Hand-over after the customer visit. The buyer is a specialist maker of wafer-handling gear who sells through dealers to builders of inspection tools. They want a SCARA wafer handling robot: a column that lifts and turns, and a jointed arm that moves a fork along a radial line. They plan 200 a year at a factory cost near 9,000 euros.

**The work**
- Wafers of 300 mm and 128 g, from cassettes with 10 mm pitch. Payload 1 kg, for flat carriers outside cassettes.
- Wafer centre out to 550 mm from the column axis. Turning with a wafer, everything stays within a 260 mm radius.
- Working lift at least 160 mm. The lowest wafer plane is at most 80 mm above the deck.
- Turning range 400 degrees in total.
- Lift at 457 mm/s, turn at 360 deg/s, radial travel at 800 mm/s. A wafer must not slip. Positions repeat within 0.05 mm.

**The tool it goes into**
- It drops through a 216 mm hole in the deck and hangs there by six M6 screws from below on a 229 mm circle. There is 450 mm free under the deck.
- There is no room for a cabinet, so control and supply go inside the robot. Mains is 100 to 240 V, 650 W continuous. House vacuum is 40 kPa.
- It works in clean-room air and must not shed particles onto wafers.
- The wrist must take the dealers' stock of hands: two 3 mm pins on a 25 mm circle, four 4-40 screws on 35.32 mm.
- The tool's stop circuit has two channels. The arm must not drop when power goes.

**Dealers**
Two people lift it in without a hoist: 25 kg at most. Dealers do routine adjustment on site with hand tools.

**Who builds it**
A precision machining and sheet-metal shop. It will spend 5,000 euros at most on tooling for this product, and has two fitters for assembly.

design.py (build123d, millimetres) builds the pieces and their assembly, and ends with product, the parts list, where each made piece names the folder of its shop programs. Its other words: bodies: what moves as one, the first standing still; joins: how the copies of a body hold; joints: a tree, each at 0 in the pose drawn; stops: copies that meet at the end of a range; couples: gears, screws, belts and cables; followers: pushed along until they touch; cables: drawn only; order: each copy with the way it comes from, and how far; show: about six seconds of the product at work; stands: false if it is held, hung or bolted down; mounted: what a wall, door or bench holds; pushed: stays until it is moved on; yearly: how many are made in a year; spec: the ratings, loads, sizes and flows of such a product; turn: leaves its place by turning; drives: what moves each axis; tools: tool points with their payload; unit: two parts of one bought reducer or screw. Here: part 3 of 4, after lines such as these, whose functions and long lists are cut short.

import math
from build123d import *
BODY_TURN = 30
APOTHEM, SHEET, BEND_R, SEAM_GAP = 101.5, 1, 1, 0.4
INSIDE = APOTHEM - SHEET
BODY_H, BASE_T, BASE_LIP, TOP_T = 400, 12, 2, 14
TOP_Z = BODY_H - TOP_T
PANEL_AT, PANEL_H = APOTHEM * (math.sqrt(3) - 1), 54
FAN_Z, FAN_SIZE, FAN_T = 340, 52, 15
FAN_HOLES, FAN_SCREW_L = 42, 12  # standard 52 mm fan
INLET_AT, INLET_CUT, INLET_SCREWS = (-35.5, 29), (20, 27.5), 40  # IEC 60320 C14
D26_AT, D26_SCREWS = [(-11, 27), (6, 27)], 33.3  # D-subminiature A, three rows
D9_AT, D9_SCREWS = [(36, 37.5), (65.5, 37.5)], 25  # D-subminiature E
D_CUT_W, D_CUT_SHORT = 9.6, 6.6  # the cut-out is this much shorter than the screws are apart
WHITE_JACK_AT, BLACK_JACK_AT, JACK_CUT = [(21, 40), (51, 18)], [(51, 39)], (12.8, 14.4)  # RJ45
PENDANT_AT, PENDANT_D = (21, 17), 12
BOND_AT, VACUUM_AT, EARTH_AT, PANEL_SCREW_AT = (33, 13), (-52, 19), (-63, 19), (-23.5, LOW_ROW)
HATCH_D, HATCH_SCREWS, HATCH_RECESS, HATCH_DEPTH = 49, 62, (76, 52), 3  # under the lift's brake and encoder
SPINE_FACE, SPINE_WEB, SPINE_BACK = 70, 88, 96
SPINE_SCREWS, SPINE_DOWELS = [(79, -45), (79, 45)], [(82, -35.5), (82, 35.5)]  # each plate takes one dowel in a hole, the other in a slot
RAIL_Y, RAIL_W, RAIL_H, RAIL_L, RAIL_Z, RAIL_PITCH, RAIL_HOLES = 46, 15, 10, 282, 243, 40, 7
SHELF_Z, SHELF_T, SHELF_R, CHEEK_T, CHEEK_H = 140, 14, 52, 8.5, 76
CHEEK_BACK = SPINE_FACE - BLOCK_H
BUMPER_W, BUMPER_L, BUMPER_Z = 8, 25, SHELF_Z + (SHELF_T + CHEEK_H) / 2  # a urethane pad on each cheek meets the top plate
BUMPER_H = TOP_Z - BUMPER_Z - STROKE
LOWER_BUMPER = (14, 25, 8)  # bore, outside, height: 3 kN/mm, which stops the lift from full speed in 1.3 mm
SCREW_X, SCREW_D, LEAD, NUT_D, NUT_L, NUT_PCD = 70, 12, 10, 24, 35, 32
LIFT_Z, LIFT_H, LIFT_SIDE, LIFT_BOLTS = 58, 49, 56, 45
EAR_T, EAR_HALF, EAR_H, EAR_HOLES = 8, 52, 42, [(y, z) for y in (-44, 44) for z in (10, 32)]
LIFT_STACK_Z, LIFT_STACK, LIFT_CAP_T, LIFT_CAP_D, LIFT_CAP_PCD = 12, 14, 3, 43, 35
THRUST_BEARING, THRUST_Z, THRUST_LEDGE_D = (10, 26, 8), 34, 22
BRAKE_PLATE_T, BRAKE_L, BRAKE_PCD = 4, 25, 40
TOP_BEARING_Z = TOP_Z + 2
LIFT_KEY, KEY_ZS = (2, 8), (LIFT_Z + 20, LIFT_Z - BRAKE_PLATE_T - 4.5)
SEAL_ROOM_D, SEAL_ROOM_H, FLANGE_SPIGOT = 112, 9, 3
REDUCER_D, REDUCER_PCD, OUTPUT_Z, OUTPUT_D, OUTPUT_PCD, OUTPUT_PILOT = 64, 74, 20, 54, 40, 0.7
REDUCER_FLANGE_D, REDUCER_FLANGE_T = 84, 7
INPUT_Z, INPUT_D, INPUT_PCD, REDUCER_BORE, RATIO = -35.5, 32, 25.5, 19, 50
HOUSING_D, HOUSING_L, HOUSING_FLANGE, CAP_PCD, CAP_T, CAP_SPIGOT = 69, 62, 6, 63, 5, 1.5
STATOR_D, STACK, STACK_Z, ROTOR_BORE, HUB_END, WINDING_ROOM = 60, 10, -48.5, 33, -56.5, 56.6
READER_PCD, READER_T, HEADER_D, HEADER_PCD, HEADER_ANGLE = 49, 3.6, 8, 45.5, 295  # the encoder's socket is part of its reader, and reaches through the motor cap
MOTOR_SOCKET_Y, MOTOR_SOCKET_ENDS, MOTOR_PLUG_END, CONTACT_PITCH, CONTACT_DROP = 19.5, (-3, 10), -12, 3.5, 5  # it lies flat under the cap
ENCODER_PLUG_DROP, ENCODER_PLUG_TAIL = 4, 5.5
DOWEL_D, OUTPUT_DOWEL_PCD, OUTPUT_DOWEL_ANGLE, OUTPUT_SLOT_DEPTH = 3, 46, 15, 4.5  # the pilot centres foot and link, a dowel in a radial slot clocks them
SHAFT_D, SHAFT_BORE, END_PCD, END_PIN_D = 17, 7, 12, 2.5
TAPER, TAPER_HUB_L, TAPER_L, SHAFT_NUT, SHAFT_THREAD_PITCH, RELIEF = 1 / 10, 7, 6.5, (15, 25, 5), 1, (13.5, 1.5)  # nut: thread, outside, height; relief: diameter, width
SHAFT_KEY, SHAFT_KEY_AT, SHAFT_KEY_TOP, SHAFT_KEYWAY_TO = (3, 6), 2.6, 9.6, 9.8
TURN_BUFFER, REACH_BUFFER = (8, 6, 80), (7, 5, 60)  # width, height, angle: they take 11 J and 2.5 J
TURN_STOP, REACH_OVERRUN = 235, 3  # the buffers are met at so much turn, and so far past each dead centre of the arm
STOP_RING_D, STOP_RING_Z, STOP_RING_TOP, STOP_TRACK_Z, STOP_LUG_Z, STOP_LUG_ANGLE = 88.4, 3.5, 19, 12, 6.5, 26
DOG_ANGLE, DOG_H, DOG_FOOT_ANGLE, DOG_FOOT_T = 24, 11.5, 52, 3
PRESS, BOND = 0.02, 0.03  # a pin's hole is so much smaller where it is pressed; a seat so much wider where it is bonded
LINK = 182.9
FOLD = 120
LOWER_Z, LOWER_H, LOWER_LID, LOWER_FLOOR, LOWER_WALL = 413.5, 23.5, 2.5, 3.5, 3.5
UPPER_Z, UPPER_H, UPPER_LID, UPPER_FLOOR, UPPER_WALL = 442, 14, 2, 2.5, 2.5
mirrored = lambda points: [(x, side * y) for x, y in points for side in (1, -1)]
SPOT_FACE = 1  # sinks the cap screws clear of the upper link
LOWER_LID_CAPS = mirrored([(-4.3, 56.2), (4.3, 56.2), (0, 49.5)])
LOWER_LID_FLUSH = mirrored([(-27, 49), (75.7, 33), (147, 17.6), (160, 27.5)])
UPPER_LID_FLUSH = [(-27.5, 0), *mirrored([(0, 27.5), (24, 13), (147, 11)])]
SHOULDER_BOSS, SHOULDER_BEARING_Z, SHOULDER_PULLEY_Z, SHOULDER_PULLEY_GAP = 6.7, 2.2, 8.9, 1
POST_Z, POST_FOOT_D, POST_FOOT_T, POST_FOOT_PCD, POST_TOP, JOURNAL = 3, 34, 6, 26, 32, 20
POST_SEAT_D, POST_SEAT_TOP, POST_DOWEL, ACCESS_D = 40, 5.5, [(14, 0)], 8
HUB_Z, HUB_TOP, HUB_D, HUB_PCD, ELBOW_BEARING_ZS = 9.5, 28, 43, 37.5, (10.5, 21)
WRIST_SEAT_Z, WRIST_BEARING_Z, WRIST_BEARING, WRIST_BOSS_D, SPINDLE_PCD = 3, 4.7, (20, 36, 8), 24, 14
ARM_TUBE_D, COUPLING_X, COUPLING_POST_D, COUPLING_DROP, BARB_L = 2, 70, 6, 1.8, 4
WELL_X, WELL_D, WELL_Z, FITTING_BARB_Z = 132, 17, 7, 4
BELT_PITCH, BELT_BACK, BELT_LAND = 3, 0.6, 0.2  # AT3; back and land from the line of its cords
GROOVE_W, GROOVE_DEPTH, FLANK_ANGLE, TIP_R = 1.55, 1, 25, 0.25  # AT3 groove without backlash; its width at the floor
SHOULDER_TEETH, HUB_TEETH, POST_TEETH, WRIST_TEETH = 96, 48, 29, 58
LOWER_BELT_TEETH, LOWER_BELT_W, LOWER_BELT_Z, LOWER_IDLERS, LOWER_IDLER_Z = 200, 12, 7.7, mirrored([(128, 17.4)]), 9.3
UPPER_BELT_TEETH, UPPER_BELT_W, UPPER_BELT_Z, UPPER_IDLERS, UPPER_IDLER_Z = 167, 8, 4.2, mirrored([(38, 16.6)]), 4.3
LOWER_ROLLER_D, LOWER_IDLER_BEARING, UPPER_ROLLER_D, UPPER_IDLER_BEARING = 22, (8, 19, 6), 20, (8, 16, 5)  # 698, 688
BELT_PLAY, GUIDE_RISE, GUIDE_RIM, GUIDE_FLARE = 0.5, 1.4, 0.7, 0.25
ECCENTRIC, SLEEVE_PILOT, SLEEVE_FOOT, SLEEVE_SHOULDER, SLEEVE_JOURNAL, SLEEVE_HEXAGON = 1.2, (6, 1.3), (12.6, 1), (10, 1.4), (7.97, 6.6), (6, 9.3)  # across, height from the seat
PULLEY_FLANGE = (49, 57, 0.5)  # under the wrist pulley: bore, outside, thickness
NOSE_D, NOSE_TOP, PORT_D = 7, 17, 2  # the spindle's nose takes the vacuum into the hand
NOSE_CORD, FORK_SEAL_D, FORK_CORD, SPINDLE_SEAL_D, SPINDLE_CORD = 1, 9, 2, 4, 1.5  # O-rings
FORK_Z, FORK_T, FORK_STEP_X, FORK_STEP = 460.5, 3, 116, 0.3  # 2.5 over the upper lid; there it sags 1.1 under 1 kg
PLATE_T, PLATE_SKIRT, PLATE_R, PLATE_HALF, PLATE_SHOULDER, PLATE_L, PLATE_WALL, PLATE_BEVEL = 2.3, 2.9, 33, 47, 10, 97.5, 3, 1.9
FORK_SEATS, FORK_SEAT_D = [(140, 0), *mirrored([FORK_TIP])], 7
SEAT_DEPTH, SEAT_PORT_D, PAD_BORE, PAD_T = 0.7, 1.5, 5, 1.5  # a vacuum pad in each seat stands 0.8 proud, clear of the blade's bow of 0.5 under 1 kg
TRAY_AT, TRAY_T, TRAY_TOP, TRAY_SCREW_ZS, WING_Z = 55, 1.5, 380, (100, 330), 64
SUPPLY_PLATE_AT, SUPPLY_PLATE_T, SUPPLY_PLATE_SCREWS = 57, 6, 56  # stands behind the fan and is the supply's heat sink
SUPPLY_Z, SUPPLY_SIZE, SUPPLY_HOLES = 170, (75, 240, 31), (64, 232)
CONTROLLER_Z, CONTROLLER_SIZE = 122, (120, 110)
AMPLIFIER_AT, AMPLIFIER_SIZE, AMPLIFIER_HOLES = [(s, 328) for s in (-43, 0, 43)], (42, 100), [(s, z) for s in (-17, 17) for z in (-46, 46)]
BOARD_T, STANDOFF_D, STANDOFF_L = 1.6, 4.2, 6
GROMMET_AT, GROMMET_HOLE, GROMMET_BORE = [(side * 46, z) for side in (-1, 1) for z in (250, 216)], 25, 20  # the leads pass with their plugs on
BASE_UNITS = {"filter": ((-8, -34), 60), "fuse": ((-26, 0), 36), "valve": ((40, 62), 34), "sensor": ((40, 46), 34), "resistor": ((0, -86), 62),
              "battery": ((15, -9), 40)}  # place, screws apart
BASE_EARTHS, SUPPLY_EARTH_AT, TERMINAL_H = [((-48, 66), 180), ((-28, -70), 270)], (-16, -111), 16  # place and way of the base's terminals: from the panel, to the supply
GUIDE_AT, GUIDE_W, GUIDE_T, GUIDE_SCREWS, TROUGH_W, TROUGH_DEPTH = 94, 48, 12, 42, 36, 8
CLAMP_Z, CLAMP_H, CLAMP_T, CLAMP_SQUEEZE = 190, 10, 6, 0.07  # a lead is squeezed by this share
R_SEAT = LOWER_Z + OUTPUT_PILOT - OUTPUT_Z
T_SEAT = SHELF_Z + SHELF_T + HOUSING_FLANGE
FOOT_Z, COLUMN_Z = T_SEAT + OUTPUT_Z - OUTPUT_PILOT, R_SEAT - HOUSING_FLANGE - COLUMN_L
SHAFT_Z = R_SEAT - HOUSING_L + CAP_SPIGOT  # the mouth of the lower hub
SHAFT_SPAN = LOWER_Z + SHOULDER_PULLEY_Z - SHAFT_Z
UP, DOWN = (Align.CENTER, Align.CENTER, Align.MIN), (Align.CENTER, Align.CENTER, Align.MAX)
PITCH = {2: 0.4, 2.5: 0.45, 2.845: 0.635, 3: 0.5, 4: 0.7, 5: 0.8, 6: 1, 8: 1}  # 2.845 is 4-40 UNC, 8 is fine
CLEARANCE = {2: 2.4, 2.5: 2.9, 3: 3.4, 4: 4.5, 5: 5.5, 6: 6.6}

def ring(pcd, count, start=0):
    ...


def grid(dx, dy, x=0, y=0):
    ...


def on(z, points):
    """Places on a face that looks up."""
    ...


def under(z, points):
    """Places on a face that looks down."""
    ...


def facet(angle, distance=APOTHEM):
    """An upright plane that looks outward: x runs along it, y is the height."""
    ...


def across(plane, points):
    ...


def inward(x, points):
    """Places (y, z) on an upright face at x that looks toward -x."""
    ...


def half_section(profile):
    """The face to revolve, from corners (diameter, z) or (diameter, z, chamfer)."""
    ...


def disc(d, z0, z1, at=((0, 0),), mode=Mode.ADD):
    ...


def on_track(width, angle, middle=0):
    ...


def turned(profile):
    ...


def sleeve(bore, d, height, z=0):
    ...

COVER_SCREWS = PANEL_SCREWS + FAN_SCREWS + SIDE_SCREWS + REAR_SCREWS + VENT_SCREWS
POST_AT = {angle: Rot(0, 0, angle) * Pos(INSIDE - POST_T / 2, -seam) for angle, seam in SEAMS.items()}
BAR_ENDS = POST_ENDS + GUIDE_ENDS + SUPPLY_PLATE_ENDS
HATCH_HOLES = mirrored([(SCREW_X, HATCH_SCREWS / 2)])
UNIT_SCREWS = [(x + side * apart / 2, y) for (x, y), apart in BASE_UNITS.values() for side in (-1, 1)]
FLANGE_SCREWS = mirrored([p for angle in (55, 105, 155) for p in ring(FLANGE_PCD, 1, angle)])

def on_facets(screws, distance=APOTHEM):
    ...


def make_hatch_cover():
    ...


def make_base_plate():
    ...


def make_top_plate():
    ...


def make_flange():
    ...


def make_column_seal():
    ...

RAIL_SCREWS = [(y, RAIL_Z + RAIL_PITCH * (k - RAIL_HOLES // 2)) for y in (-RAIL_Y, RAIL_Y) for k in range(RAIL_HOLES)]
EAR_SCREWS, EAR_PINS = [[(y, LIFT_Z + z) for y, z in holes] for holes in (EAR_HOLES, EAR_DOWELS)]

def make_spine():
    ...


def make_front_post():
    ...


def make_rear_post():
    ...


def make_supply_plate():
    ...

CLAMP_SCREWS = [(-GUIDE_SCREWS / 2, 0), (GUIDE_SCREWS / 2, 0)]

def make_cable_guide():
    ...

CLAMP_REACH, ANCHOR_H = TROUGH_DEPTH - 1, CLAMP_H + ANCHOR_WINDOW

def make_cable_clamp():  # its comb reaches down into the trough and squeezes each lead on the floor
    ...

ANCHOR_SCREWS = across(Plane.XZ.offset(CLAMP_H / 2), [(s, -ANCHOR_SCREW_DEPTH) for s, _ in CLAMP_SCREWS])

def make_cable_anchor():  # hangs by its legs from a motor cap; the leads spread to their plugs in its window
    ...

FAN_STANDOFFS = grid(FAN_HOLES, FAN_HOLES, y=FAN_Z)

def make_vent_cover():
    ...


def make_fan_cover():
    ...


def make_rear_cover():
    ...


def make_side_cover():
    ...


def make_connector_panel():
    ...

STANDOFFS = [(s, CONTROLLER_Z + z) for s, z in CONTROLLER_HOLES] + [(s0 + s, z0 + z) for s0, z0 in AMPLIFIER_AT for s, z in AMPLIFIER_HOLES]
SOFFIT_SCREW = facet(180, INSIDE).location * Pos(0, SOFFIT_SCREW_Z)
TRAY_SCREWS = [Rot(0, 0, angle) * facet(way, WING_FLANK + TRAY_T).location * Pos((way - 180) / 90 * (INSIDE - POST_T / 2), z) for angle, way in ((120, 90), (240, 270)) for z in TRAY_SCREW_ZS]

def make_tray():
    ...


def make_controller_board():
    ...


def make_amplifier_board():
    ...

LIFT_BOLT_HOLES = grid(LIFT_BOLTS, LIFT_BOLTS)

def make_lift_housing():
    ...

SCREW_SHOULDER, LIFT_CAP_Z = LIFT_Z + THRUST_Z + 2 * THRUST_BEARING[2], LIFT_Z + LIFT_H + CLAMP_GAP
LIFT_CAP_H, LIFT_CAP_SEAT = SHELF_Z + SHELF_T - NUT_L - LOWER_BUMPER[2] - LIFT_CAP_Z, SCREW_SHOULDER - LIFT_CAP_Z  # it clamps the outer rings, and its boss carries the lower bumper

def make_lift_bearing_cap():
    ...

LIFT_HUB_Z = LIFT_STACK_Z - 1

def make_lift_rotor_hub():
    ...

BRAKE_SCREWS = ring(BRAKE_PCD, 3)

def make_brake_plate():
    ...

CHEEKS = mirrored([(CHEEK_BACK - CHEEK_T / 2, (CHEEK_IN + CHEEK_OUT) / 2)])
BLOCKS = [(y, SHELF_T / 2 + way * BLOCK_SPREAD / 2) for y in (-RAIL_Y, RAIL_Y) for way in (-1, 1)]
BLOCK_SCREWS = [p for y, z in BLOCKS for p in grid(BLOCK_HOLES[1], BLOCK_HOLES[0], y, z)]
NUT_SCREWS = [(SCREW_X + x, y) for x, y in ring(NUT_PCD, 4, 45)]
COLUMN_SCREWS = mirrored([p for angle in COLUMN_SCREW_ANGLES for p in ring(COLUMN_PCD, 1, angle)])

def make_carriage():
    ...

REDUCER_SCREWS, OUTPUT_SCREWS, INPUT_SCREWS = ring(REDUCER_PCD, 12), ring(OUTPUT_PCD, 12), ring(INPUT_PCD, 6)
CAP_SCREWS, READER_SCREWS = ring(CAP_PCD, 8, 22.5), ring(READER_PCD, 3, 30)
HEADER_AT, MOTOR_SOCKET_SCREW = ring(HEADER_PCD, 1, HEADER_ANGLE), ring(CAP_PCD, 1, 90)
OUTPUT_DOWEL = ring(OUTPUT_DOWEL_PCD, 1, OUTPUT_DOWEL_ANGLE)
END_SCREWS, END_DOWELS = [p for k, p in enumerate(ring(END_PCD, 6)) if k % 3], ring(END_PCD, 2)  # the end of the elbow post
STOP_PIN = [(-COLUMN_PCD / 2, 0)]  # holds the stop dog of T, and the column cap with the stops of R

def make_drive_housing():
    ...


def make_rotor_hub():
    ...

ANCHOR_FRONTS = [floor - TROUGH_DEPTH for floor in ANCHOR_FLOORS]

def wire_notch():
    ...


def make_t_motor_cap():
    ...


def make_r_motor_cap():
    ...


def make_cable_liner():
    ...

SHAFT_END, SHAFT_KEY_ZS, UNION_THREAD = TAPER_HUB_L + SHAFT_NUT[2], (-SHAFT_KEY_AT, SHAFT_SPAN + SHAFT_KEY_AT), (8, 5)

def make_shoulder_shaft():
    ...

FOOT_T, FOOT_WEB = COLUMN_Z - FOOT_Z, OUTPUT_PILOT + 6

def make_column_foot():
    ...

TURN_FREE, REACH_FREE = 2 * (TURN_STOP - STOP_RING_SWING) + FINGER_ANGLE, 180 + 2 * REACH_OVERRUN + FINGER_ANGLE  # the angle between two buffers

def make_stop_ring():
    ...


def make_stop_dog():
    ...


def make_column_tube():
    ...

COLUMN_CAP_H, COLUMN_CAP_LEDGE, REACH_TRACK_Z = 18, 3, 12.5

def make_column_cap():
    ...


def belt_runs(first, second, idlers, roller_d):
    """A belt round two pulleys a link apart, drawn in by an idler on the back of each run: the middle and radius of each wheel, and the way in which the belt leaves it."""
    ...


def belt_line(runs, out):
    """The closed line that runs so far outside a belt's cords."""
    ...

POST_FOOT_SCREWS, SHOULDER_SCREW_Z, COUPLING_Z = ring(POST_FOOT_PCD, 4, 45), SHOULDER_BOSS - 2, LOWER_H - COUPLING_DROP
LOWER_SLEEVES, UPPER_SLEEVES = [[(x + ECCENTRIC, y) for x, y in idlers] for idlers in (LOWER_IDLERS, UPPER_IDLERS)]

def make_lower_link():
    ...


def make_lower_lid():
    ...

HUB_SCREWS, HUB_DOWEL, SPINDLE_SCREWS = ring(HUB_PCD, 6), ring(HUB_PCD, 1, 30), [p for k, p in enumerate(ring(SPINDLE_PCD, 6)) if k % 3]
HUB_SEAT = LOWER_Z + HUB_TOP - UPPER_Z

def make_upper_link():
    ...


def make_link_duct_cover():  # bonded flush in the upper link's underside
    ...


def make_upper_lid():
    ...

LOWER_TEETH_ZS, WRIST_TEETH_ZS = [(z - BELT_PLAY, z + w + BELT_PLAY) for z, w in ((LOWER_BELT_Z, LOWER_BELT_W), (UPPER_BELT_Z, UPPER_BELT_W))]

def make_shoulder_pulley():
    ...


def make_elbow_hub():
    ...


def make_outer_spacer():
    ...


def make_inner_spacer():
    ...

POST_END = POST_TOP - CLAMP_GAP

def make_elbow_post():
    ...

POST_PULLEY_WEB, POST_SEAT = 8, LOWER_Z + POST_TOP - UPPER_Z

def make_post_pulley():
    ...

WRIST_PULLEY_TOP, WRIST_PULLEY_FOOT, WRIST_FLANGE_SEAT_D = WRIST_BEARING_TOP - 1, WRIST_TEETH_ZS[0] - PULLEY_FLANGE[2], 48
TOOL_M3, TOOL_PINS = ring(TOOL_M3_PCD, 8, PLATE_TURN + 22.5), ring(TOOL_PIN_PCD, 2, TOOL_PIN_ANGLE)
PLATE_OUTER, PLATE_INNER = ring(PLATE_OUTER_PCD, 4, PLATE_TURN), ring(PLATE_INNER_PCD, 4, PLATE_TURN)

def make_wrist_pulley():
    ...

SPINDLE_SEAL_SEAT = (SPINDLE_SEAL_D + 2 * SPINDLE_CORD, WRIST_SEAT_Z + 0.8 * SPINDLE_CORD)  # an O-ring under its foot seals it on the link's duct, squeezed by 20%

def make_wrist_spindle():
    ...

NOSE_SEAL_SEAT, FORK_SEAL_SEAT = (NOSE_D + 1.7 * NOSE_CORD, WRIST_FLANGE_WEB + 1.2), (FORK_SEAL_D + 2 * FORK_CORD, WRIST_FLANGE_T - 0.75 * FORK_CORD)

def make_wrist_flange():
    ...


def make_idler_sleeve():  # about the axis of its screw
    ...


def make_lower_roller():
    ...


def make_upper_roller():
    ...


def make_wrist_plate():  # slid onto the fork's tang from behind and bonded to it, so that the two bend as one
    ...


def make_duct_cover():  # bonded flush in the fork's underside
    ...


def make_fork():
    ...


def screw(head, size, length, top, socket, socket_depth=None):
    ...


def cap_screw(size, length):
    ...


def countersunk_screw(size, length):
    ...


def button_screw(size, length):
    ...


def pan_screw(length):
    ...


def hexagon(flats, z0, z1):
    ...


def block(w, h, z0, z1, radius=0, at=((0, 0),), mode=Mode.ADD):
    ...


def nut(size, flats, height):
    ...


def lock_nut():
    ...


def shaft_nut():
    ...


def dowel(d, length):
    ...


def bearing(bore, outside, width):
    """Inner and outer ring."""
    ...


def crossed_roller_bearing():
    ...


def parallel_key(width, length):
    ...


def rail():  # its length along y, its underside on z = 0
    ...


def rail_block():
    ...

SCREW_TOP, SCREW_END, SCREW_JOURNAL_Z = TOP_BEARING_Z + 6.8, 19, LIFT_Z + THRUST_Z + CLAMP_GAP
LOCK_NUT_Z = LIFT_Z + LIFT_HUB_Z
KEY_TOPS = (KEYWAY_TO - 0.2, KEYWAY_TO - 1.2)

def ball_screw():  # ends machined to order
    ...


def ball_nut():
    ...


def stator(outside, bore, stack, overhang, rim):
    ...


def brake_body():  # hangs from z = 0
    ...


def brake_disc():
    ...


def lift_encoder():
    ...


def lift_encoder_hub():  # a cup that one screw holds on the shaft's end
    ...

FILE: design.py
def reducer_housing():
    with BuildPart() as case:
        revolve(half_section([(OUTPUT_D + 0.9, OUTPUT_Z - 1), (REDUCER_D - 0.02, OUTPUT_Z - 1, 0.8), (REDUCER_D - 0.02, REDUCER_FLANGE_T), (REDUCER_FLANGE_D, REDUCER_FLANGE_T, 0.3),
                              (REDUCER_FLANGE_D, 0), (REDUCER_D - 0.02, 0), (REDUCER_D - 0.02, -28.5, 0.8), (24.9, -28.5), (24.9, 2), (OUTPUT_D + 0.9, 2)]), Axis.Z)
        disc(3.5, 0, REDUCER_FLANGE_T, REDUCER_SCREWS, Mode.SUBTRACT)
    return case.part


def reducer_output():
    with BuildPart() as piece:
        revolve(half_section([(24.9, OUTPUT_Z), (OUTPUT_D - 0.02, OUTPUT_Z, 0.2), (OUTPUT_D - 0.02, 2.3, 0.5), (24.9, 2.3)]), Axis.Z)
        disc(3, OUTPUT_Z - 4.5, OUTPUT_Z, OUTPUT_SCREWS, Mode.SUBTRACT)
        disc(DOWEL_D - PRESS, OUTPUT_Z - 4.5, OUTPUT_Z, OUTPUT_DOWEL, Mode.SUBTRACT)
    return piece.part


def reducer_input():
    with BuildPart() as piece:
        revolve(half_section([(REDUCER_BORE, OUTPUT_Z + 1), (24, OUTPUT_Z + 1, 0.5), (24, -28.9), (INPUT_D - 0.02, -28.9), (INPUT_D - 0.02, INPUT_Z, 0.3), (REDUCER_BORE, INPUT_Z)]), Axis.Z)
        disc(3, INPUT_Z, INPUT_Z + 4.5, INPUT_SCREWS, Mode.SUBTRACT)
    return piece.part


def encoder_reader():
    with BuildPart() as piece:
        disc(54, 0, READER_T)
        disc(33, 0, READER_T, mode=Mode.SUBTRACT)
        disc(2.5, 0, READER_T, READER_SCREWS, Mode.SUBTRACT)
        extrude(wire_notch(), READER_T, dir=(0, 0, 1), mode=Mode.SUBTRACT)
        disc(HEADER_D, -CAP_SPIGOT - CAP_T - 0.3, 0, HEADER_AT)
        disc(6, -CAP_SPIGOT - CAP_T - 0.3, -CAP_SPIGOT, HEADER_AT, Mode.SUBTRACT)
    return piece.part


def belt(first, second, idlers, roller_d, teeth, width, turn):
    """The first pulley is turned by that angle."""
    runs = belt_runs(first, second, idlers, roller_d)
    pitch_line = belt_line(runs, 0)
    shares = [(k + (turn - 180) / 360 * first) % teeth / teeth for k in range(teeth)]
    spots = [Location(pitch_line @ share, Vector(1, 0).get_signed_angle(pitch_line % share, Vector(0, 0, 1))) for share in shares]
    with BuildPart() as piece:
        with BuildSketch():
            add(Face(belt_line(runs, BELT_BACK), [belt_line(runs, 0.02 - BELT_LAND)]))
            with Locations(*spots):
                Trapezoid(GROOVE_W + 0.85, BELT_LAND + GROOVE_DEPTH - 0.1, 90 - FLANK_ANGLE, align=(Align.CENTER, Align.MIN))
        extrude(amount=width, dir=(0, 0, 1))
    return piece.part


def pulley_flange():  # hangs from z = 0
    bore, outside, thick = PULLEY_FLANGE
    face = [(bore, 0), (outside - 2 * GUIDE_RISE, 0), (outside, -GUIDE_FLARE)]
    return turned(face + [(d, z - thick) for d, z in reversed(face)])


def fan_frame():
    with BuildPart() as piece:
        block(FAN_SIZE, FAN_SIZE, 0, FAN_T, 4)
        disc(FAN_SIZE - 3, 0, FAN_T, mode=Mode.SUBTRACT)
        disc(24, 0, 2)
        block(FAN_SIZE - 1, 3, 0, 2)
        block(3, FAN_SIZE - 1, 0, 2)
        disc(3, 2, FAN_T - 2)
        disc(STANDOFF_D + 0.2, 0, FAN_T, grid(FAN_HOLES, FAN_HOLES), Mode.SUBTRACT)
    return piece.part


def fan_wheel():
    with BuildPart() as piece:
        disc(24, 2.2, FAN_T - 1)
        with Locations(*[Rot(0, 0, 360 / 7 * k) * Pos(17, 0, 8) * Rot(40, 0, 0) for k in range(7)]):
            Box(13, 13, 1)
        disc(FAN_SIZE - 5, 0, FAN_T, mode=Mode.INTERSECT)
        disc(3.1, 0, FAN_T - 1.9, mode=Mode.SUBTRACT)
    return piece.part


def power_supply():
    w, length, high = SUPPLY_SIZE
    with BuildPart() as piece:
        block(w, length, 0, 2)
        block(w, length - 32, 0, high)
        block(48, length - 4, 0, TERMINAL_H)  # terminals: mains and earth below, 48 V above
        disc(3, TERMINAL_H - 6, TERMINAL_H, [SUPPLY_EARTH_AT], Mode.SUBTRACT)
        disc(3.5, 0, 2, grid(*SUPPLY_HOLES), Mode.SUBTRACT)
    return piece.part


def base_unit(name, w, depth, high):
    """A small unit with two feet for its screws."""
    apart = BASE_UNITS[name][1]
    with BuildPart() as piece:
        block(w, depth, 0, high, 1.5)
        block(apart + 8, 8, 0, 2, 2)
        disc(3.4, 0, 2, ring(apart, 2), Mode.SUBTRACT)
    return piece.part


# the sockets' z = 0 is the panel's outer face
def mains_inlet():
    with BuildPart() as piece:
        with BuildSketch(Plane.XY.offset(-SHEET)):
            Polygon(*grid(21, 29)[:2], (-3.5, 24), (3.5, 24), *grid(21, 29)[:1:-1], (3.5, -24), (-3.5, -24), align=None)
        extrude(amount=3, dir=(0, 0, -1))
        block(INLET_CUT[0] - 0.4, INLET_CUT[1] - 0.4, -19, 0.5, 2)
        with BuildSketch(Plane.XY.offset(0.5)):
            Polygon((-8.2, -7.5), (-8.2, 7.5), (-3.5, 12.2), (8.2, 12.2), (8.2, -12.2), (-3.5, -12.2), align=None)
        extrude(amount=17, dir=(0, 0, -1), mode=Mode.SUBTRACT)
        block(4, 2, -26, -4, at=[(2, -7), (-2, 0), (2, 7)])
        disc(3, -4, -SHEET, ring(INLET_SCREWS, 2, 90), Mode.SUBTRACT)
    return piece.part


def d_socket(screws, pitch, rows):
    """Rows: how far from the middle, how many contacts, and their shift in pitches."""
    long = screws - D_CUT_SHORT - 1.6
    with BuildPart() as piece:
        block(12.5, screws + 5.8, -SHEET - 3, -SHEET, 1)
        block(10.5, long + 2, -10, -SHEET, 2)
        with BuildSketch(Plane.XY.offset(-SHEET)) as shell:
            Trapezoid(long, 7.9, 80, rotation=90)
            fillet(shell.vertices(), 2.2)
        extrude(amount=6.5)
        disc(1.1, 1, 5.5, [(x, pitch * (k - (n - 1) / 2 + shift)) for x, n, shift in rows for k in range(n)], Mode.SUBTRACT)
        disc(3, -SHEET - 3, -SHEET, ring(screws, 2, 90), Mode.SUBTRACT)
    return piece.part


def jack_screw():
    with BuildPart() as piece:
        hexagon(4.8, 0, 5)
        disc(3, -4.5, 0)
        disc(2.845, 1, 5, mode=Mode.SUBTRACT)
    return piece.part


def modular_jack():
    w, high = JACK_CUT[0] - 0.2, JACK_CUT[1] - 0.2
    with BuildPart() as piece:
        block(14.6, 16.2, 0, 9, 0.5)
        block(w, high, -12, 0)
        block(w, 0.8, -9, 0, at=mirrored([(0, high / 2 - 1.2)]), mode=Mode.SUBTRACT)  # frees the two latch arms
        block(6, 0.6, -SHEET - 1.5, -SHEET - 0.05, at=mirrored([(0, high / 2 + 0.3)]))
        block(11.8, 6.9, -3, 9, at=[(0, 1.5)], mode=Mode.SUBTRACT)
        block(6.2, 3.2, -3, 9, at=[(0, -2)], mode=Mode.SUBTRACT)
        block(4.1, 4, -3, 9, at=[(0, -3.2)], mode=Mode.SUBTRACT)
    return piece.part


def pendant_socket():
    with BuildPart() as piece:
        revolve(half_section([(0, 1.5), (7, 1.5), (7, -5), (9.6, -5), (9.6, 2), (15, 2, 0.5), (15, 0), (PENDANT_D, 0), (PENDANT_D, -12), (0, -12)]), Axis.Z)
        disc(0.9, -4, 1.5, [(0, 0), *ring(4.6, 7)], Mode.SUBTRACT)
    return piece.part


def bulkhead(head, passage):
    return turned([(4, 3, 0.4), (head, 3, 0.5), (head, 0), (5, 0), (5, -6), (3.5, -6), (3.5, -11), (passage, -11), (passage, -2), (4, -2)])


BARB_D, BARB_BORE, FITTING_FLATS = 1.6, 1, 5


def tube_fitting():  # its barb points to -x
    with BuildPart() as piece:
        hexagon(FITTING_FLATS, 0, FITTING_BARB_Z + 2.5)
        disc(3, -2.5, 0)
        barb = Plane.YZ.offset(-FITTING_FLATS / 2 - BARB_L)
        extrude(barb * Pos(0, FITTING_BARB_Z) * Face(Wire.make_circle(BARB_D / 2)), FITTING_FLATS / 2 + BARB_L)
        extrude(barb * Pos(0, FITTING_BARB_Z) * Face(Wire.make_circle(BARB_BORE / 2)), FITTING_FLATS / 2 + BARB_L, mode=Mode.SUBTRACT)
        disc(BARB_BORE + 0.2, -2.5, FITTING_BARB_Z + 1, mode=Mode.SUBTRACT)
    return piece.part


COUPLING_COLLAR = COUPLING_POST_D / 2 + 1.1


def tube_coupling():
    half = [(BARB_BORE, COUPLING_COLLAR + BARB_L), (BARB_D, COUPLING_COLLAR + BARB_L), (BARB_D, COUPLING_COLLAR), (3.5, COUPLING_COLLAR), (3.5, COUPLING_COLLAR - 1), (ARM_TUBE_D, COUPLING_COLLAR - 1)]
    return turned(half + [(d, -z) for d, z in reversed(half)])


def blanking_screw():
    return screw([(ACCESS_D, 0)], ACCESS_D, POST_Z, 0, 4, 2)


def o_ring(bore, cord):
    return Torus((bore + cord) / 2, cord / 2)


def buffer(width, height, angle, free):
    """A bar that lies bent in its track, beyond the angle that stays free."""
    with BuildPart() as bar:
        with BuildSketch() as plan:
            add(on_track(width, angle, (free + angle) / 2))
            fillet(plan.vertices(), 1.5)
        extrude(amount=height)
    return bar.part


def ring_terminal():
    with BuildPart() as piece:
        disc(6.5, 0, 0.8)
        block(3.5, 12, 0, 0.8, at=[(0, 6)])
        block(3.5, 6, 0, 3, at=[(0, 9)])
        disc(3.2, 0, 0.8, mode=Mode.SUBTRACT)
    return piece.part


def motor_socket():  # z = 0 is the motor cap's outer face
    (front, back), (_, lug) = MOTOR_SOCKET_ENDS, MOTOR_SOCKET_SCREW[0]
    with BuildPart() as piece:
        block(back - front, 12, -CONTACT_DROP - 3, 0, 1, [((front + back) / 2, MOTOR_SOCKET_Y)])
        block(6, lug + 3 - MOTOR_SOCKET_Y, -2, 0, 1, [(0, (lug + 3 + MOTOR_SOCKET_Y) / 2)])
        disc(CLEARANCE[2.5], -2, 0, MOTOR_SOCKET_SCREW, Mode.SUBTRACT)
        block(14, 10, -CONTACT_DROP - 2, 2 - CONTACT_DROP, at=[(front, MOTOR_SOCKET_Y)], mode=Mode.SUBTRACT)
    return piece.part


def motor_plug():
    front = MOTOR_SOCKET_ENDS[0]
    with BuildPart() as piece:
        block(front - MOTOR_PLUG_END, 11.5, -CONTACT_DROP - 2.75, 2.75 - CONTACT_DROP, 1, [((front + MOTOR_PLUG_END) / 2, MOTOR_SOCKET_Y)])
        block(13, 9.95, -CONTACT_DROP - 1.98, 1.98 - CONTACT_DROP, at=[(front, MOTOR_SOCKET_Y)])
    return piece.part


def encoder_plug():  # angled; its lead leaves along y
    with BuildPart() as piece:
        disc(9, -ENCODER_PLUG_DROP - 3.3, -0.3)
        disc(5.95, -0.3, CAP_T - 0.5)
        block(6, ENCODER_PLUG_TAIL, -ENCODER_PLUG_DROP - 3, 3 - ENCODER_PLUG_DROP, at=[(0, ENCODER_PLUG_TAIL / 2)])
    return piece.part


UNION_BARB, UNION_HEAD = 5, 2.5


def tube_union():  # z = 0 is the shoulder shaft's lower end
    (thread, length), low = UNION_THREAD, -UNION_HEAD - UNION_BARB
    with BuildPart() as piece:
        hexagon(10, -UNION_HEAD, 0)
        for d, z0, z1 in ((thread, 0, length), (BARB_D, length, length + UNION_BARB), (2.4, low, 0)):
            disc(d, z0, z1)
        disc(BARB_BORE, low, length + UNION_BARB, mode=Mode.SUBTRACT)
    return piece.part


def grommet():
    rim = GROMMET_HOLE + 5
    return turned([(GROMMET_BORE, TRAY_T + 2, 0.5), (rim, TRAY_T + 2, 0.5), (rim, TRAY_T), (GROMMET_HOLE, TRAY_T), (GROMMET_HOLE, 0), (rim, 0), (rim, -2, 0.5), (GROMMET_BORE, -2, 0.5)])


# ================================================================ places
BODY = Rot(0, 0, BODY_TURN)
FLIP = Rot(180, 0, 0)
AXIS = lambda z: BODY * Pos(0, 0, z)
SCREW_AXIS = lambda z: BODY * Pos(SCREW_X, 0, z)
DRIVES = [AXIS(T_SEAT), AXIS(R_SEAT)]
LOWER = Pos(0, 0, LOWER_Z) * Rot(0, 0, BODY_TURN + 270 - FOLD)
ELBOW = LOWER * Pos(LINK, 0, 0)
UPPER = ELBOW * Pos(0, 0, UPPER_Z - LOWER_Z) * Rot(0, 0, 2 * FOLD)
SPINDLE = UPPER * Pos(LINK, 0, 0)
WRIST = SPINDLE * Rot(0, 0, -FOLD)
FORK = WRIST * Pos(0, 0, FORK_Z - UPPER_Z)
PANEL, TRAY, FAN = [BODY * plane.location for plane in (facet(180, PANEL_AT), facet(180, TRAY_AT), facet(270, INSIDE - FAN_T))]
IDLERS = [LOWER * p for p in on(LOWER_IDLER_Z, LOWER_IDLERS)] + [UPPER * p for p in on(UPPER_IDLER_Z, UPPER_IDLERS)]
BRAKE_Z, BOARD_Z = LIFT_Z - BRAKE_PLATE_T, STANDOFF_L
OUTPUTS = [DRIVES[0], LOWER * Pos(0, 0, R_SEAT - LOWER_Z)]
CAP_FACES = [drive * Pos(0, 0, -HOUSING_L - CAP_T) for drive in DRIVES]
SUPPLY = BODY * facet(270, SUPPLY_PLATE_AT + SUPPLY_PLATE_T / 2).location * Pos(0, SUPPLY_Z)
ANCHORS = [face * facet(270, -front).location * Pos(0, CLAMP_H / 2 - ANCHOR_H) for face, front in zip(CAP_FACES, ANCHOR_FRONTS)]
CLAMPS = [BODY * facet(270, GUIDE_T / 2 - GUIDE_AT).location * Pos(0, CLAMP_Z), *ANCHORS]
EARTHS = [PANEL * Pos(*EARTH_AT, -SHEET) * Rot(0, 180, 0), *[BODY * Pos(*at, BASE_T) * Rot(0, 0, angle) for at, angle in BASE_EARTHS], SUPPLY * Pos(*SUPPLY_EARTH_AT, TERMINAL_H) * Rot(0, 0, 180)]
ENCODER_PLUG_AT = Location(HEADER_AT[0], -12)  # its lead points at its lane
JACK_SCREWS = [(s, z + way * screws / 2) for places, screws in ((D26_AT, D26_SCREWS), (D9_AT, D9_SCREWS)) for s, z in places for way in (-1, 1)]
INLET_SCREW_AT = [(INLET_AT[0], INLET_AT[1] + way * INLET_SCREWS / 2) for way in (-1, 1)]


def put(piece, frames, places=(Location(),)):
    return [frame * place * piece for frame in (frames if isinstance(frames, list) else [frames]) for place in places]


if __name__ == "__main__":
    m3x8, m3x10, m3x12, m3x16, m3x30, m25x10 = cap_screw(3, 8), cap_screw(3, 10), cap_screw(3, 12), cap_screw(3, 16), cap_screw(3, 30), cap_screw(2.5, 10)
    button, pan, m5_nut, pin, jack = button_screw(3, 6), pan_screw(6), nut(5, 8, 2.7), dowel(END_PIN_D, 6), modular_jack()
    b7000, b608, b6803, b6804, crossed = bearing(*THRUST_BEARING), bearing(8, 22, 7), bearing(17, 26, 5), bearing(20, 32, 7), crossed_roller_bearing()
    b698, b688 = bearing(*LOWER_IDLER_BEARING), bearing(*UPPER_IDLER_BEARING)
    thrust_at, elbow_at = [SCREW_AXIS(SCREW_SHOULDER - k * THRUST_BEARING[2]) for k in (2, 1)], [ELBOW * Pos(0, 0, z) for z in ELBOW_BEARING_ZS]
    assembly = Compound(children=[
        # frame
        BODY * make_base_plate(),  # Base plate-1
        AXIS(BASE_T) * make_spine(),  # Spine-1
        *put(make_front_post(), AXIS(BASE_T), [POST_AT[120], POST_AT[240]]),  # Front post
        *put(make_rear_post(), AXIS(BASE_T), [POST_AT[60], POST_AT[300]]),  # Rear post
        AXIS(BASE_T) * Pos(0, GUIDE_AT) * Rot(0, 0, 270) * make_cable_guide(),  # Cable guide-1
        *put(make_cable_clamp(), CLAMPS),  # Cable clamp
        *put(m3x12, CLAMPS, on(CLAMP_T, CLAMP_SCREWS)),  # Clamp screw
        AXIS(BASE_T) * Pos(0, -SUPPLY_PLATE_AT) * Rot(0, 0, 270) * make_supply_plate(),  # Supply plate-1
        AXIS(HATCH_DEPTH - SHEET) * make_hatch_cover(),  # Hatch cover-1
        *put(button, BODY, under(HATCH_DEPTH - SHEET, HATCH_HOLES)),  # Hatch screw
        AXIS(TOP_Z) * make_top_plate(),  # Top plate-1
        AXIS(BODY_H - SEAL_ROOM_H) * make_column_seal(),  # Column seal-1
        AXIS(BODY_H) * make_flange(),  # Flange-1
        *put(dowel(4, 12), BODY, on(BASE_T - 6.2, SPINE_DOWELS) + on(TOP_Z - 5.8, SPINE_DOWELS)),  # Spine dowel
        *put(cap_screw(5, 16), BODY, under(5.5, SPINE_SCREWS) + on(BODY_H - 5.5, SPINE_SCREWS)),  # Spine screw
        *put(m3x16, BODY, under(4, BAR_ENDS) + on(BODY_H - 6, BAR_ENDS)),  # Post screw
        *put(cap_screw(5, 20), BODY, under(TOP_Z, FLANGE_SCREWS)),  # Flange screw
        # covers
        BODY * make_connector_panel(),  # Connector panel-1
        BODY * make_fan_cover(),  # Fan cover-1
        BODY * make_side_cover(),  # Side cover-1
        BODY * make_rear_cover(),  # Rear cover-1
        BODY * make_vent_cover(),  # Vent cover-1
        *put(pan, BODY, on_facets(COVER_SCREWS) + across(facet(180, PANEL_AT), [PANEL_SCREW_AT])),  # Cover screw
        *put(sleeve(3, STANDOFF_D, 8), FAN, under(FAN_T + SHEET, FAN_STANDOFFS)),  # Fan standoff
        FAN * Pos(0, FAN_Z) * fan_frame(),  # Fan frame-1
        FAN * Pos(0, FAN_Z) * fan_wheel(),  # Fan wheel-1
        *put(cap_screw(3, FAN_SCREW_L), FAN, under(0, FAN_STANDOFFS)),  # Fan screw
        # sockets
        PANEL * Pos(*INLET_AT) * mains_inlet(),  # Mains inlet-1
        *put(pan_screw(4), PANEL, on(0, INLET_SCREW_AT)),  # Inlet screw
        *put(d_socket(D26_SCREWS, 2.29, [(1.98, 9, -0.25), (0, 9, 0.25), (-1.98, 8, 0.25)]), PANEL, on(0, D26_AT)),  # Input output socket
        *put(d_socket(D9_SCREWS, 2.77, [(1.42, 5, 0), (-1.42, 4, 0)]), PANEL, on(0, D9_AT)),  # Serial socket
        *put(jack_screw(), PANEL, on(0, JACK_SCREWS)),  # Jack screw
        *put(jack, PANEL, on(0, WHITE_JACK_AT)),  # Bus jack
        *put(jack, PANEL, on(0, BLACK_JACK_AT)),  # Ethernet jack
        PANEL * Pos(*PENDANT_AT) * pendant_socket(),  # Pendant socket-1
        PANEL * Pos(*PENDANT_AT, -SHEET - 2.5) * nut(PENDANT_D, 14, 2.5),  # Pendant socket nut-1
        PANEL * Pos(*BOND_AT) * bulkhead(7, 0),  # Wrist strap socket-1
        PANEL * Pos(*VACUUM_AT) * bulkhead(8, 2),  # Vacuum inlet-1
        *put(m5_nut, PANEL, under(-SHEET, [BOND_AT, VACUUM_AT])),  # Bulkhead nut
        *put(pan, [PANEL * Pos(*EARTH_AT), *[place * Pos(0, 0, 1.6) for place in EARTHS[1:]]]),  # Earth screw
        *put(ring_terminal(), EARTHS),  # Earth terminal
        *put(sleeve(3.1, 6.2, 0.8), EARTHS, [Pos(0, 0, 0.8)]),  # Earth washer
        EARTHS[0] * Pos(0, 0, 1.6) * nut(3, 5.5, 2.4),  # Earth nut-1
        # electronics
        BODY * make_tray(),  # Tray-1
        *put(button, BODY, TRAY_SCREWS),  # Tray screw

        *put(sleeve(3, STANDOFF_D, STANDOFF_L), [TRAY * place for place in on(0, STANDOFFS)] + [BODY * SOFFIT_SCREW * FLIP]),  # Standoff
        *put(grommet(), TRAY, on(0, GROMMET_AT)),  # Grommet
        SUPPLY * power_supply(),  # Power supply-1
        *put(m3x8, SUPPLY, on(2, grid(*SUPPLY_HOLES))),  # Supply screw
        TRAY * Pos(0, CONTROLLER_Z, BOARD_Z) * make_controller_board(),  # Controller board-1
        *put(make_amplifier_board(), TRAY, on(BOARD_Z, AMPLIFIER_AT)),  # Amplifier board
        *put(button, TRAY, on(BOARD_Z + BOARD_T, STANDOFFS)),  # Board screw
        BODY * Pos(*BASE_UNITS["filter"][0], BASE_T) * base_unit("filter", 50, 30, 25),  # Mains filter-1
        BODY * Pos(*BASE_UNITS["fuse"][0], BASE_T) * base_unit("fuse", 28, 12, 16),  # Fuse holder-1
        BODY * Pos(*BASE_UNITS["valve"][0], BASE_T) * base_unit("valve", 26, 10, 28),  # Vacuum valve-1
        BODY * Pos(*BASE_UNITS["sensor"][0], BASE_T) * base_unit("sensor", 26, 10, 16),  # Vacuum sensor-1
        BODY * Pos(*BASE_UNITS["battery"][0], BASE_T) * base_unit("battery", 32, 17, 17),  # Encoder battery-1
        BODY * Pos(*BASE_UNITS["resistor"][0], BASE_T) * base_unit("resistor", 50, 16, 16),  # Shunt resistor-1
        *put(m3x8, BODY, on(BASE_T + 2, UNIT_SCREWS)),  # Unit screw
        # lift
        *put(rail(), BODY, inward(SPINE_FACE, [(-RAIL_Y, RAIL_Z), (RAIL_Y, RAIL_Z)])),  # Rail
        *put(m3x12, BODY, inward(SPINE_FACE - RAIL_H + 4.5, RAIL_SCREWS)),  # Rail screw
        *put(rail_block(), AXIS(SHELF_Z), inward(SPINE_FACE, BLOCKS)),  # Rail block
        AXIS(SHELF_Z) * make_carriage(),  # Carriage-1
        *put(Box(BUMPER_W, BUMPER_L, BUMPER_H, align=UP), BODY, on(BUMPER_Z, CHEEKS)),  # Bumper
        *put(m3x12, AXIS(SHELF_Z), inward(CHEEK_BACK - CHEEK_T, BLOCK_SCREWS)),  # Block screw
        SCREW_AXIS(0) * ball_screw(),  # Ball screw-1
        SCREW_AXIS(SHELF_Z + SHELF_T) * ball_nut(),  # Ball nut-1
        *put(cap_screw(4, 20), BODY, on(SHELF_Z + SHELF_T + 10, NUT_SCREWS)),  # Nut screw
        SCREW_AXIS(LIFT_Z) * make_lift_housing(),  # Lift housing-1
        *put(dowel(4, 12), BODY, inward(SPINE_FACE + 6.2, EAR_PINS)),  # Ear dowel
        *put(cap_screw(5, 16), BODY, inward(SPINE_FACE - EAR_T, EAR_SCREWS)),  # Ear screw
        *put(b7000[0], thrust_at),  # Thrust bearing inner ring
        *put(b7000[1], thrust_at),  # Thrust bearing outer ring
        SCREW_AXIS(LIFT_CAP_Z) * make_lift_bearing_cap(),  # Lift bearing cap-1
        *put(m3x10, SCREW_AXIS(LIFT_CAP_Z), on(LIFT_CAP_T, ring(LIFT_CAP_PCD, 4, 45))),  # Bearing cap screw
        SCREW_AXIS(LIFT_CAP_Z + LIFT_CAP_H) * sleeve(*LOWER_BUMPER),  # Lower bumper-1
        SCREW_AXIS(LIFT_Z + LIFT_STACK_Z) * stator(50, 35, LIFT_STACK, 4, 1.6),  # Lift stator-1
        SCREW_AXIS(LIFT_Z + LIFT_STACK_Z) * sleeve(26, 33.8, LIFT_STACK),  # Lift rotor-1
        SCREW_AXIS(LIFT_Z + LIFT_HUB_Z) * make_lift_rotor_hub(),  # Lift rotor hub-1
        *put(parallel_key(*LIFT_KEY), SCREW_AXIS(0), [Pos(x, 0, z) for x, z in zip(KEY_TOPS, KEY_ZS)]),  # Key
        SCREW_AXIS(LOCK_NUT_Z) * FLIP * lock_nut(),  # Lock nut-1
        SCREW_AXIS(BRAKE_Z) * make_brake_plate(),  # Brake plate-1
        *put(m3x10, SCREW_AXIS(BRAKE_Z), under(0, LIFT_BOLT_HOLES)),  # Brake plate screw
        SCREW_AXIS(BRAKE_Z) * brake_body(),  # Brake body-1
        SCREW_AXIS(BRAKE_Z) * brake_disc(),  # Brake disc-1
        SCREW_AXIS(BRAKE_Z - BRAKE_L) * lift_encoder(),  # Lift encoder-1
        SCREW_AXIS(SCREW_END) * lift_encoder_hub(),  # Lift encoder hub-1
        SCREW_AXIS(SCREW_END - 2) * FLIP * m3x8,  # Encoder hub screw-1
        *put(m3x30, SCREW_AXIS(BRAKE_Z - BRAKE_L), under(-2, BRAKE_SCREWS)),  # Brake screw
        SCREW_AXIS(TOP_BEARING_Z) * b608[0],  # Top bearing inner ring-1
        SCREW_AXIS(TOP_BEARING_Z) * b608[1],  # Top bearing outer ring-1
        SCREW_AXIS(TOP_BEARING_Z + 7) * sleeve(5.3, 10, 1),  # Top bearing washer-1
        SCREW_AXIS(TOP_BEARING_Z + 8) * button_screw(5, 8),  # Top bearing screw-1
        # the drive modules of T and R
        *put(make_drive_housing(), DRIVES),  # Drive housing
        *put(reducer_housing(), DRIVES),  # Reducer housing
        *put(reducer_output(), OUTPUTS),  # Reducer output
        *put(dowel(DOWEL_D, 8), OUTPUTS, on(OUTPUT_Z - 4, OUTPUT_DOWEL)),  # Output dowel
        *put(reducer_input(), DRIVES),  # Reducer input
        *put(cap_screw(3, 14), DRIVES, on(REDUCER_FLANGE_T, REDUCER_SCREWS)),  # Reducer screw
        *put(stator(STATOR_D, 43, STACK, 4.5, 1.8), DRIVES, [Pos(0, 0, STACK_Z)]),  # Stator
        *put(sleeve(ROTOR_BORE, 41.8, STACK), DRIVES, [Pos(0, 0, STACK_Z)]),  # Rotor
        *put(make_rotor_hub(), DRIVES),  # Rotor hub
        *put(cap_screw(3, 25), DRIVES, under(HUB_END, INPUT_SCREWS)),  # Rotor hub screw
        *put(sleeve(ROTOR_BORE, 42, 3), DRIVES, [Pos(0, 0, HUB_END)]),  # Encoder ring
        *put(encoder_reader(), DRIVES, [Pos(0, 0, CAP_SPIGOT - HOUSING_L)]),  # Encoder reader
        *put(m25x10, DRIVES, under(-HOUSING_L - CAP_T, READER_SCREWS)),  # Reader screw
        AXIS(T_SEAT - HOUSING_L) * make_t_motor_cap(),  # T motor cap-1
        AXIS(R_SEAT - HOUSING_L) * make_r_motor_cap(),  # R motor cap-1
        *put(m3x10, DRIVES, under(-HOUSING_L - CAP_T, CAP_SCREWS)),  # Motor cap screw
        *put(motor_socket(), CAP_FACES),  # Motor socket
        *put(cap_screw(2.5, 6), CAP_FACES, under(-2, MOTOR_SOCKET_SCREW)),  # Socket screw
        *put(motor_plug(), CAP_FACES),  # Motor plug
        *put(encoder_plug(), CAP_FACES, [ENCODER_PLUG_AT]),  # Encoder plug
        *put(make_cable_anchor(), ANCHORS),  # Cable anchor
        *put(m3x30, ANCHORS, ANCHOR_SCREWS),  # Anchor screw
        CAP_FACES[0] * make_cable_liner(),  # Cable liner-1
        *put(m3x12, BODY, on(T_SEAT, COLUMN_SCREWS[:-2])),  # Housing screw
        AXIS(T_SEAT) * make_stop_dog(),  # Stop dog-1
        *put(m3x16, BODY, on(T_SEAT + DOG_FOOT_T, COLUMN_SCREWS[-2:])),  # Dog screw
        AXIS(T_SEAT) * make_stop_ring(),  # Stop ring-1
        *put(dowel(DOWEL_D, 8), DRIVES, on(-5, STOP_PIN)),  # Stop pin
        *put(buffer(*TURN_BUFFER, TURN_FREE), AXIS(T_SEAT + STOP_TRACK_Z), [Rot(0, 0, 0), Rot(0, 0, -TURN_FREE - TURN_BUFFER[2])]),  # Turn buffer
        *put(buffer(*REACH_BUFFER, REACH_FREE), AXIS(R_SEAT + REACH_TRACK_Z), [Rot(0, 0, 0), Rot(0, 0, -REACH_FREE - REACH_BUFFER[2])]),  # Reach buffer
        # column
        AXIS(FOOT_Z) * make_column_foot(),  # Column foot-1
        AXIS(COLUMN_Z) * make_column_tube(),  # Column tube-1
        AXIS(R_SEAT) * make_column_cap(),  # Column cap-1
        *put(m3x10, AXIS(FOOT_Z), on(FOOT_WEB, OUTPUT_SCREWS)),  # Foot screw
        *put(m3x16, BODY, under(FOOT_Z, COLUMN_SCREWS) + on(R_SEAT + COLUMN_CAP_LEDGE, COLUMN_SCREWS)),  # Column screw
        AXIS(SHAFT_Z) * make_shoulder_shaft(),  # Shoulder shaft-1
        *put(parallel_key(*SHAFT_KEY), AXIS(SHAFT_Z), [Pos(SHAFT_KEY_TOP, 0, z) for z in SHAFT_KEY_ZS]),  # Shaft key
        *put(shaft_nut(), AXIS(SHAFT_Z), under(-TAPER_HUB_L, [(0, 0)]) + on(SHAFT_SPAN + TAPER_HUB_L, [(0, 0)])),  # Shaft nut
        AXIS(SHAFT_Z - SHAFT_END) * tube_union(),  # Tube union-1
        AXIS(LOWER_Z) * make_shoulder_pulley(),  # Shoulder pulley-1
        # lower link
        LOWER * make_lower_link(),  # Lower link-1
        *put(m3x8, LOWER, on(SHOULDER_SCREW_Z, OUTPUT_SCREWS)),  # Shoulder screw
        LOWER * Pos(0, 0, SHOULDER_BEARING_Z) * b6803[0],  # Shoulder bearing inner ring-1
        LOWER * Pos(0, 0, SHOULDER_BEARING_Z) * b6803[1],  # Shoulder bearing outer ring-1
        LOWER * Pos(0, 0, LOWER_BELT_Z) * belt(SHOULDER_TEETH, HUB_TEETH, LOWER_IDLERS, LOWER_ROLLER_D, LOWER_BELT_TEETH, LOWER_BELT_W, FOLD - 270),  # Lower belt-1
        *put(make_idler_sleeve(), IDLERS, [Pos(ECCENTRIC, 0)]),  # Idler sleeve
        *put(b698[0], IDLERS[:2], [Pos(0, 0, SLEEVE_SHOULDER[1])]),  # Lower idler inner ring
        *put(b698[1], IDLERS[:2], [Pos(0, 0, SLEEVE_SHOULDER[1])]),  # Lower idler outer ring
        *put(b688[0], IDLERS[2:], [Pos(0, 0, SLEEVE_SHOULDER[1])]),  # Upper idler inner ring
        *put(b688[1], IDLERS[2:], [Pos(0, 0, SLEEVE_SHOULDER[1])]),  # Upper idler outer ring
        *put(make_lower_roller(), IDLERS[:2]),  # Lower roller
        *put(make_upper_roller(), IDLERS[2:]),  # Upper roller
        *put(countersunk_screw(4, 12), LOWER, under(0, LOWER_SLEEVES)),  # Lower idler screw
        *put(countersunk_screw(4, 8), UPPER, under(0, UPPER_SLEEVES)),  # Upper idler screw
        LOWER * Pos(COUPLING_X, 0, COUPLING_Z) * Rot(0, 90, 0) * tube_coupling(),  # Tube coupling-1
        LOWER * Pos(0, 0, LOWER_H) * make_lower_lid(),  # Lower lid-1
        *put(cap_screw(2.5, 8), LOWER, on(LOWER_H + LOWER_LID - SPOT_FACE, LOWER_LID_CAPS)),  # Lid cap screw
        *put(countersunk_screw(2, 8), Location(), [LOWER * p for p in on(LOWER_H + LOWER_LID, LOWER_LID_FLUSH)] + [UPPER * p for p in on(UPPER_H + UPPER_LID, UPPER_LID_FLUSH)]),  # Lid screw
        # elbow
        ELBOW * make_elbow_post(),  # Elbow post-1
        *put(countersunk_screw(3, 8), ELBOW, under(0, POST_FOOT_SCREWS)),  # Elbow post screw
        *put(pin, ELBOW, on(0.5, POST_DOWEL)),  # Post dowel
        ELBOW * FLIP * blanking_screw(),  # Access screw-1
        *put(b6804[0], elbow_at),  # Elbow bearing inner ring
        *put(b6804[1], elbow_at),  # Elbow bearing outer ring
        ELBOW * Pos(0, 0, ELBOW_BEARING_ZS[0] + 7) * make_outer_spacer(),  # Outer spacer-1
        ELBOW * Pos(0, 0, ELBOW_BEARING_ZS[0] + 7) * make_inner_spacer(),  # Inner spacer-1
        ELBOW * Rot(0, 0, 2 * FOLD) * make_elbow_hub(),  # Elbow hub-1
        *put(pin, UPPER, on(HUB_SEAT - 3, HUB_DOWEL)),  # Hub dowel
        *put(pin, ELBOW, on(POST_END - 3, END_DOWELS)),  # Post pin
        ELBOW * Pos(0, 0, UPPER_Z - LOWER_Z) * make_post_pulley(),  # Post pulley-1
        *put(m25x10, ELBOW, on(UPPER_Z - LOWER_Z + POST_PULLEY_WEB, END_SCREWS)),  # Post pulley screw
        # upper link
        UPPER * make_upper_link(),  # Upper link-1
        UPPER * make_link_duct_cover(),  # Link duct cover-1
        UPPER * Pos(WELL_X, 0, WELL_Z) * tube_fitting(),  # Tube fitting-1
        *put(countersunk_screw(2.5, 8), UPPER, on(UPPER_FLOOR, HUB_SCREWS)),  # Hub screw
        UPPER * Pos(0, 0, UPPER_BELT_Z) * belt(POST_TEETH, WRIST_TEETH, UPPER_IDLERS, UPPER_ROLLER_D, UPPER_BELT_TEETH, UPPER_BELT_W, -2 * FOLD),  # Upper belt-1
        UPPER * Pos(0, 0, UPPER_H) * make_upper_lid(),  # Upper lid-1
        # wrist
        SPINDLE * make_wrist_spindle(),  # Wrist spindle-1
        *put(countersunk_screw(2.5, 8), SPINDLE, under(0, SPINDLE_SCREWS)),  # Spindle screw
        SPINDLE * Pos(0, 0, (WRIST_SEAT_Z + SPINDLE_SEAL_SEAT[1]) / 2) * o_ring(SPINDLE_SEAL_D, SPINDLE_CORD),  # Spindle seal-1
        SPINDLE * Pos(0, 0, WRIST_BEARING_Z) * crossed[0],  # Wrist bearing inner ring-1
        SPINDLE * Pos(0, 0, WRIST_BEARING_Z) * crossed[1],  # Wrist bearing outer ring-1
        WRIST * make_wrist_pulley(),  # Wrist pulley-1
        WRIST * Pos(0, 0, WRIST_TEETH_ZS[0]) * pulley_flange(),  # Pulley flange-1
        WRIST * Pos(0, 0, WRIST_PULLEY_TOP) * make_wrist_flange(),  # Wrist flange-1
        WRIST * Pos(0, 0, WRIST_PULLEY_TOP + NOSE_SEAL_SEAT[1] - 0.6 * NOSE_CORD) * o_ring(NOSE_D, NOSE_CORD),  # Nose seal-1
        WRIST * Pos(0, 0, WRIST_PULLEY_TOP + FORK_SEAL_SEAT[1] + FORK_CORD / 2) * o_ring(FORK_SEAL_D, FORK_CORD),  # Fork seal-1
        *put(countersunk_screw(3, 12), FORK, on(0, TOOL_M3)),  # Wrist screw
        *put(dowel(3, 5), FORK, on(-2.7, TOOL_PINS)),  # Fork pin
        FORK * make_fork(),  # Fork-1
        FORK * make_duct_cover(),  # Duct cover-1
        *put(sleeve(PAD_BORE, FORK_SEAT_D, PAD_T), FORK, on(FORK_T - FORK_STEP - SEAT_DEPTH, FORK_SEATS)),  # Vacuum pad
        FORK * Pos(0, 0, FORK_T) * make_wrist_plate(),  # Wrist plate-1
        *put(countersunk_screw(2.5, 10), FORK, on(FORK_T + PLATE_T, PLATE_OUTER)),  # Outer plate screw
        *put(countersunk_screw(2, 10), FORK, on(FORK_T + PLATE_T, PLATE_INNER)),  # Inner plate screw
    ])


# ================================================================ product
def all_of(name, count, first=1):
    return [f"{name}-{k}" for k in range(first, first + count)]


def one(*names):
    return [f"{name}-1" for name in names]


def point(frame, x=0, y=0, z=0):
    return [round(v, 3) for v in (frame * Pos(x, y, z)).position]


def way(angle):
    return [round(v, 6) for v in facet(angle + BODY_TURN).z_dir]


def made(name, material, finish):
    return {name: {"folder": name.lower().replace(" ", "_"), "material": material, "finish": finish}}


def standard(size, *names):
    return {name: {"bought": size, "finish": "stainless steel"} for name in names}


def unit(bought, name, material, finish, grams, threads=(), **more):
    return {name: {"bought": bought, "material": material, "finish": finish, "grams": grams, **({"threads": list(threads)} if threads else {}), **more}}


def hardened_pin(d, length, grams, *names):
    return {k: v for name in names for k, v in unit(f"hardened dowel pin {d} m6 x {length}, steel, ISO 8734", name, "hardened steel, 60 HRC", "ground steel", grams).items()}


def threads(size, points, z0, z1, male=False, pitch=None):
    return [{"male": male, "d": size, "pitch": pitch or PITCH[size], "from": [x, y, z0], "to": [x, y, z1]} for x, y in points]


def step(copies, way_in=(0, 0, 1), travel=40, **more):
    return {"put": [copies] if isinstance(copies, str) else copies, "from": list(way_in), "travel": travel, **more}


def route(copy, *moves):
    return {"put": [copy], "path": [[length * v for v in direction] for direction, length in moves]}


def group(name, *steps):
    return {"group": name, "steps": [{"put": steps[0]}, *steps[1:]]}


def pair(name, k=1):
    return [f"{name} inner ring-{k}", f"{name} outer ring-{k}"]


def cover_screws(screws):
    return [step([f"Cover screw-{COVER_SCREWS.index(s) + 1}" for s in screws if s[0] == angle], way(angle), 15) for angle in sorted({s[0] for s in screws})]


ALU, ANODISED, STAINLESS, BRUSHED = "aluminium 6061-T6", "natural anodised aluminium", "stainless steel 303", "brushed stainless steel"
REDUCER = "strain wave reducer, hollow unit 17, 50 to 1, 16 N m, bore 19"
MOTOR, LIFT_MOTOR = "frameless torque motor 60 x 10, bore 33, 0.5 N m, 48 V", "frameless torque motor 50 x 14, bore 26, 0.42 N m, 48 V"
BALL_SCREW, GUIDE = "ball screw and nut 12 x 10, thread 280 long, ends machined, 4.5 kN", "profile rail and carriage miniature 15, standard, 282 long, 4.61 kN"
BRAKE, FAN_UNIT = "power-off holding brake 24 V 7 W, 0.5 N m, keyed bore 6, 46 across", "axial fan 52 x 52 x 15, 24 V 1.5 W"
ENCODER, LIFT_ENCODER = "absolute ring encoder 17 bit, multi-turn, bore 33, 5 V, with keyed latching plug", "absolute kit encoder 17 bit, multi-turn, bore 6, 5 V"
CROSSED = "crossed roller bearing, slim, bore 20, 36 across, 8 wide, cleanroom grease"
THRUST = "angular contact ball bearing 7000 A, 10 x 26 x 8, matched back to back with light preload"
MOTOR_CONNECTOR = "keyed latching connector pair for wires, 3 way, pitch 3.5, 15 A 250 V, socket with screw lug"
CLINCHED = all_of("Standoff", len(STANDOFFS) + 1)
IDLER_SETS = [(f"{link} roller-{k}", *pair(f"{link} idler", k)) for link in ("Lower", "Upper") for k in (1, 2)]  # roller, inner ring, outer ring
REACH_RANGE = [FOLD - 180 - REACH_OVERRUN, FOLD + REACH_OVERRUN]
CENTRE, Z, BELOW, FRONT, BACK = [(0, 0)], [0, 0, 1], (0, 0, -1), way(180), way(0)
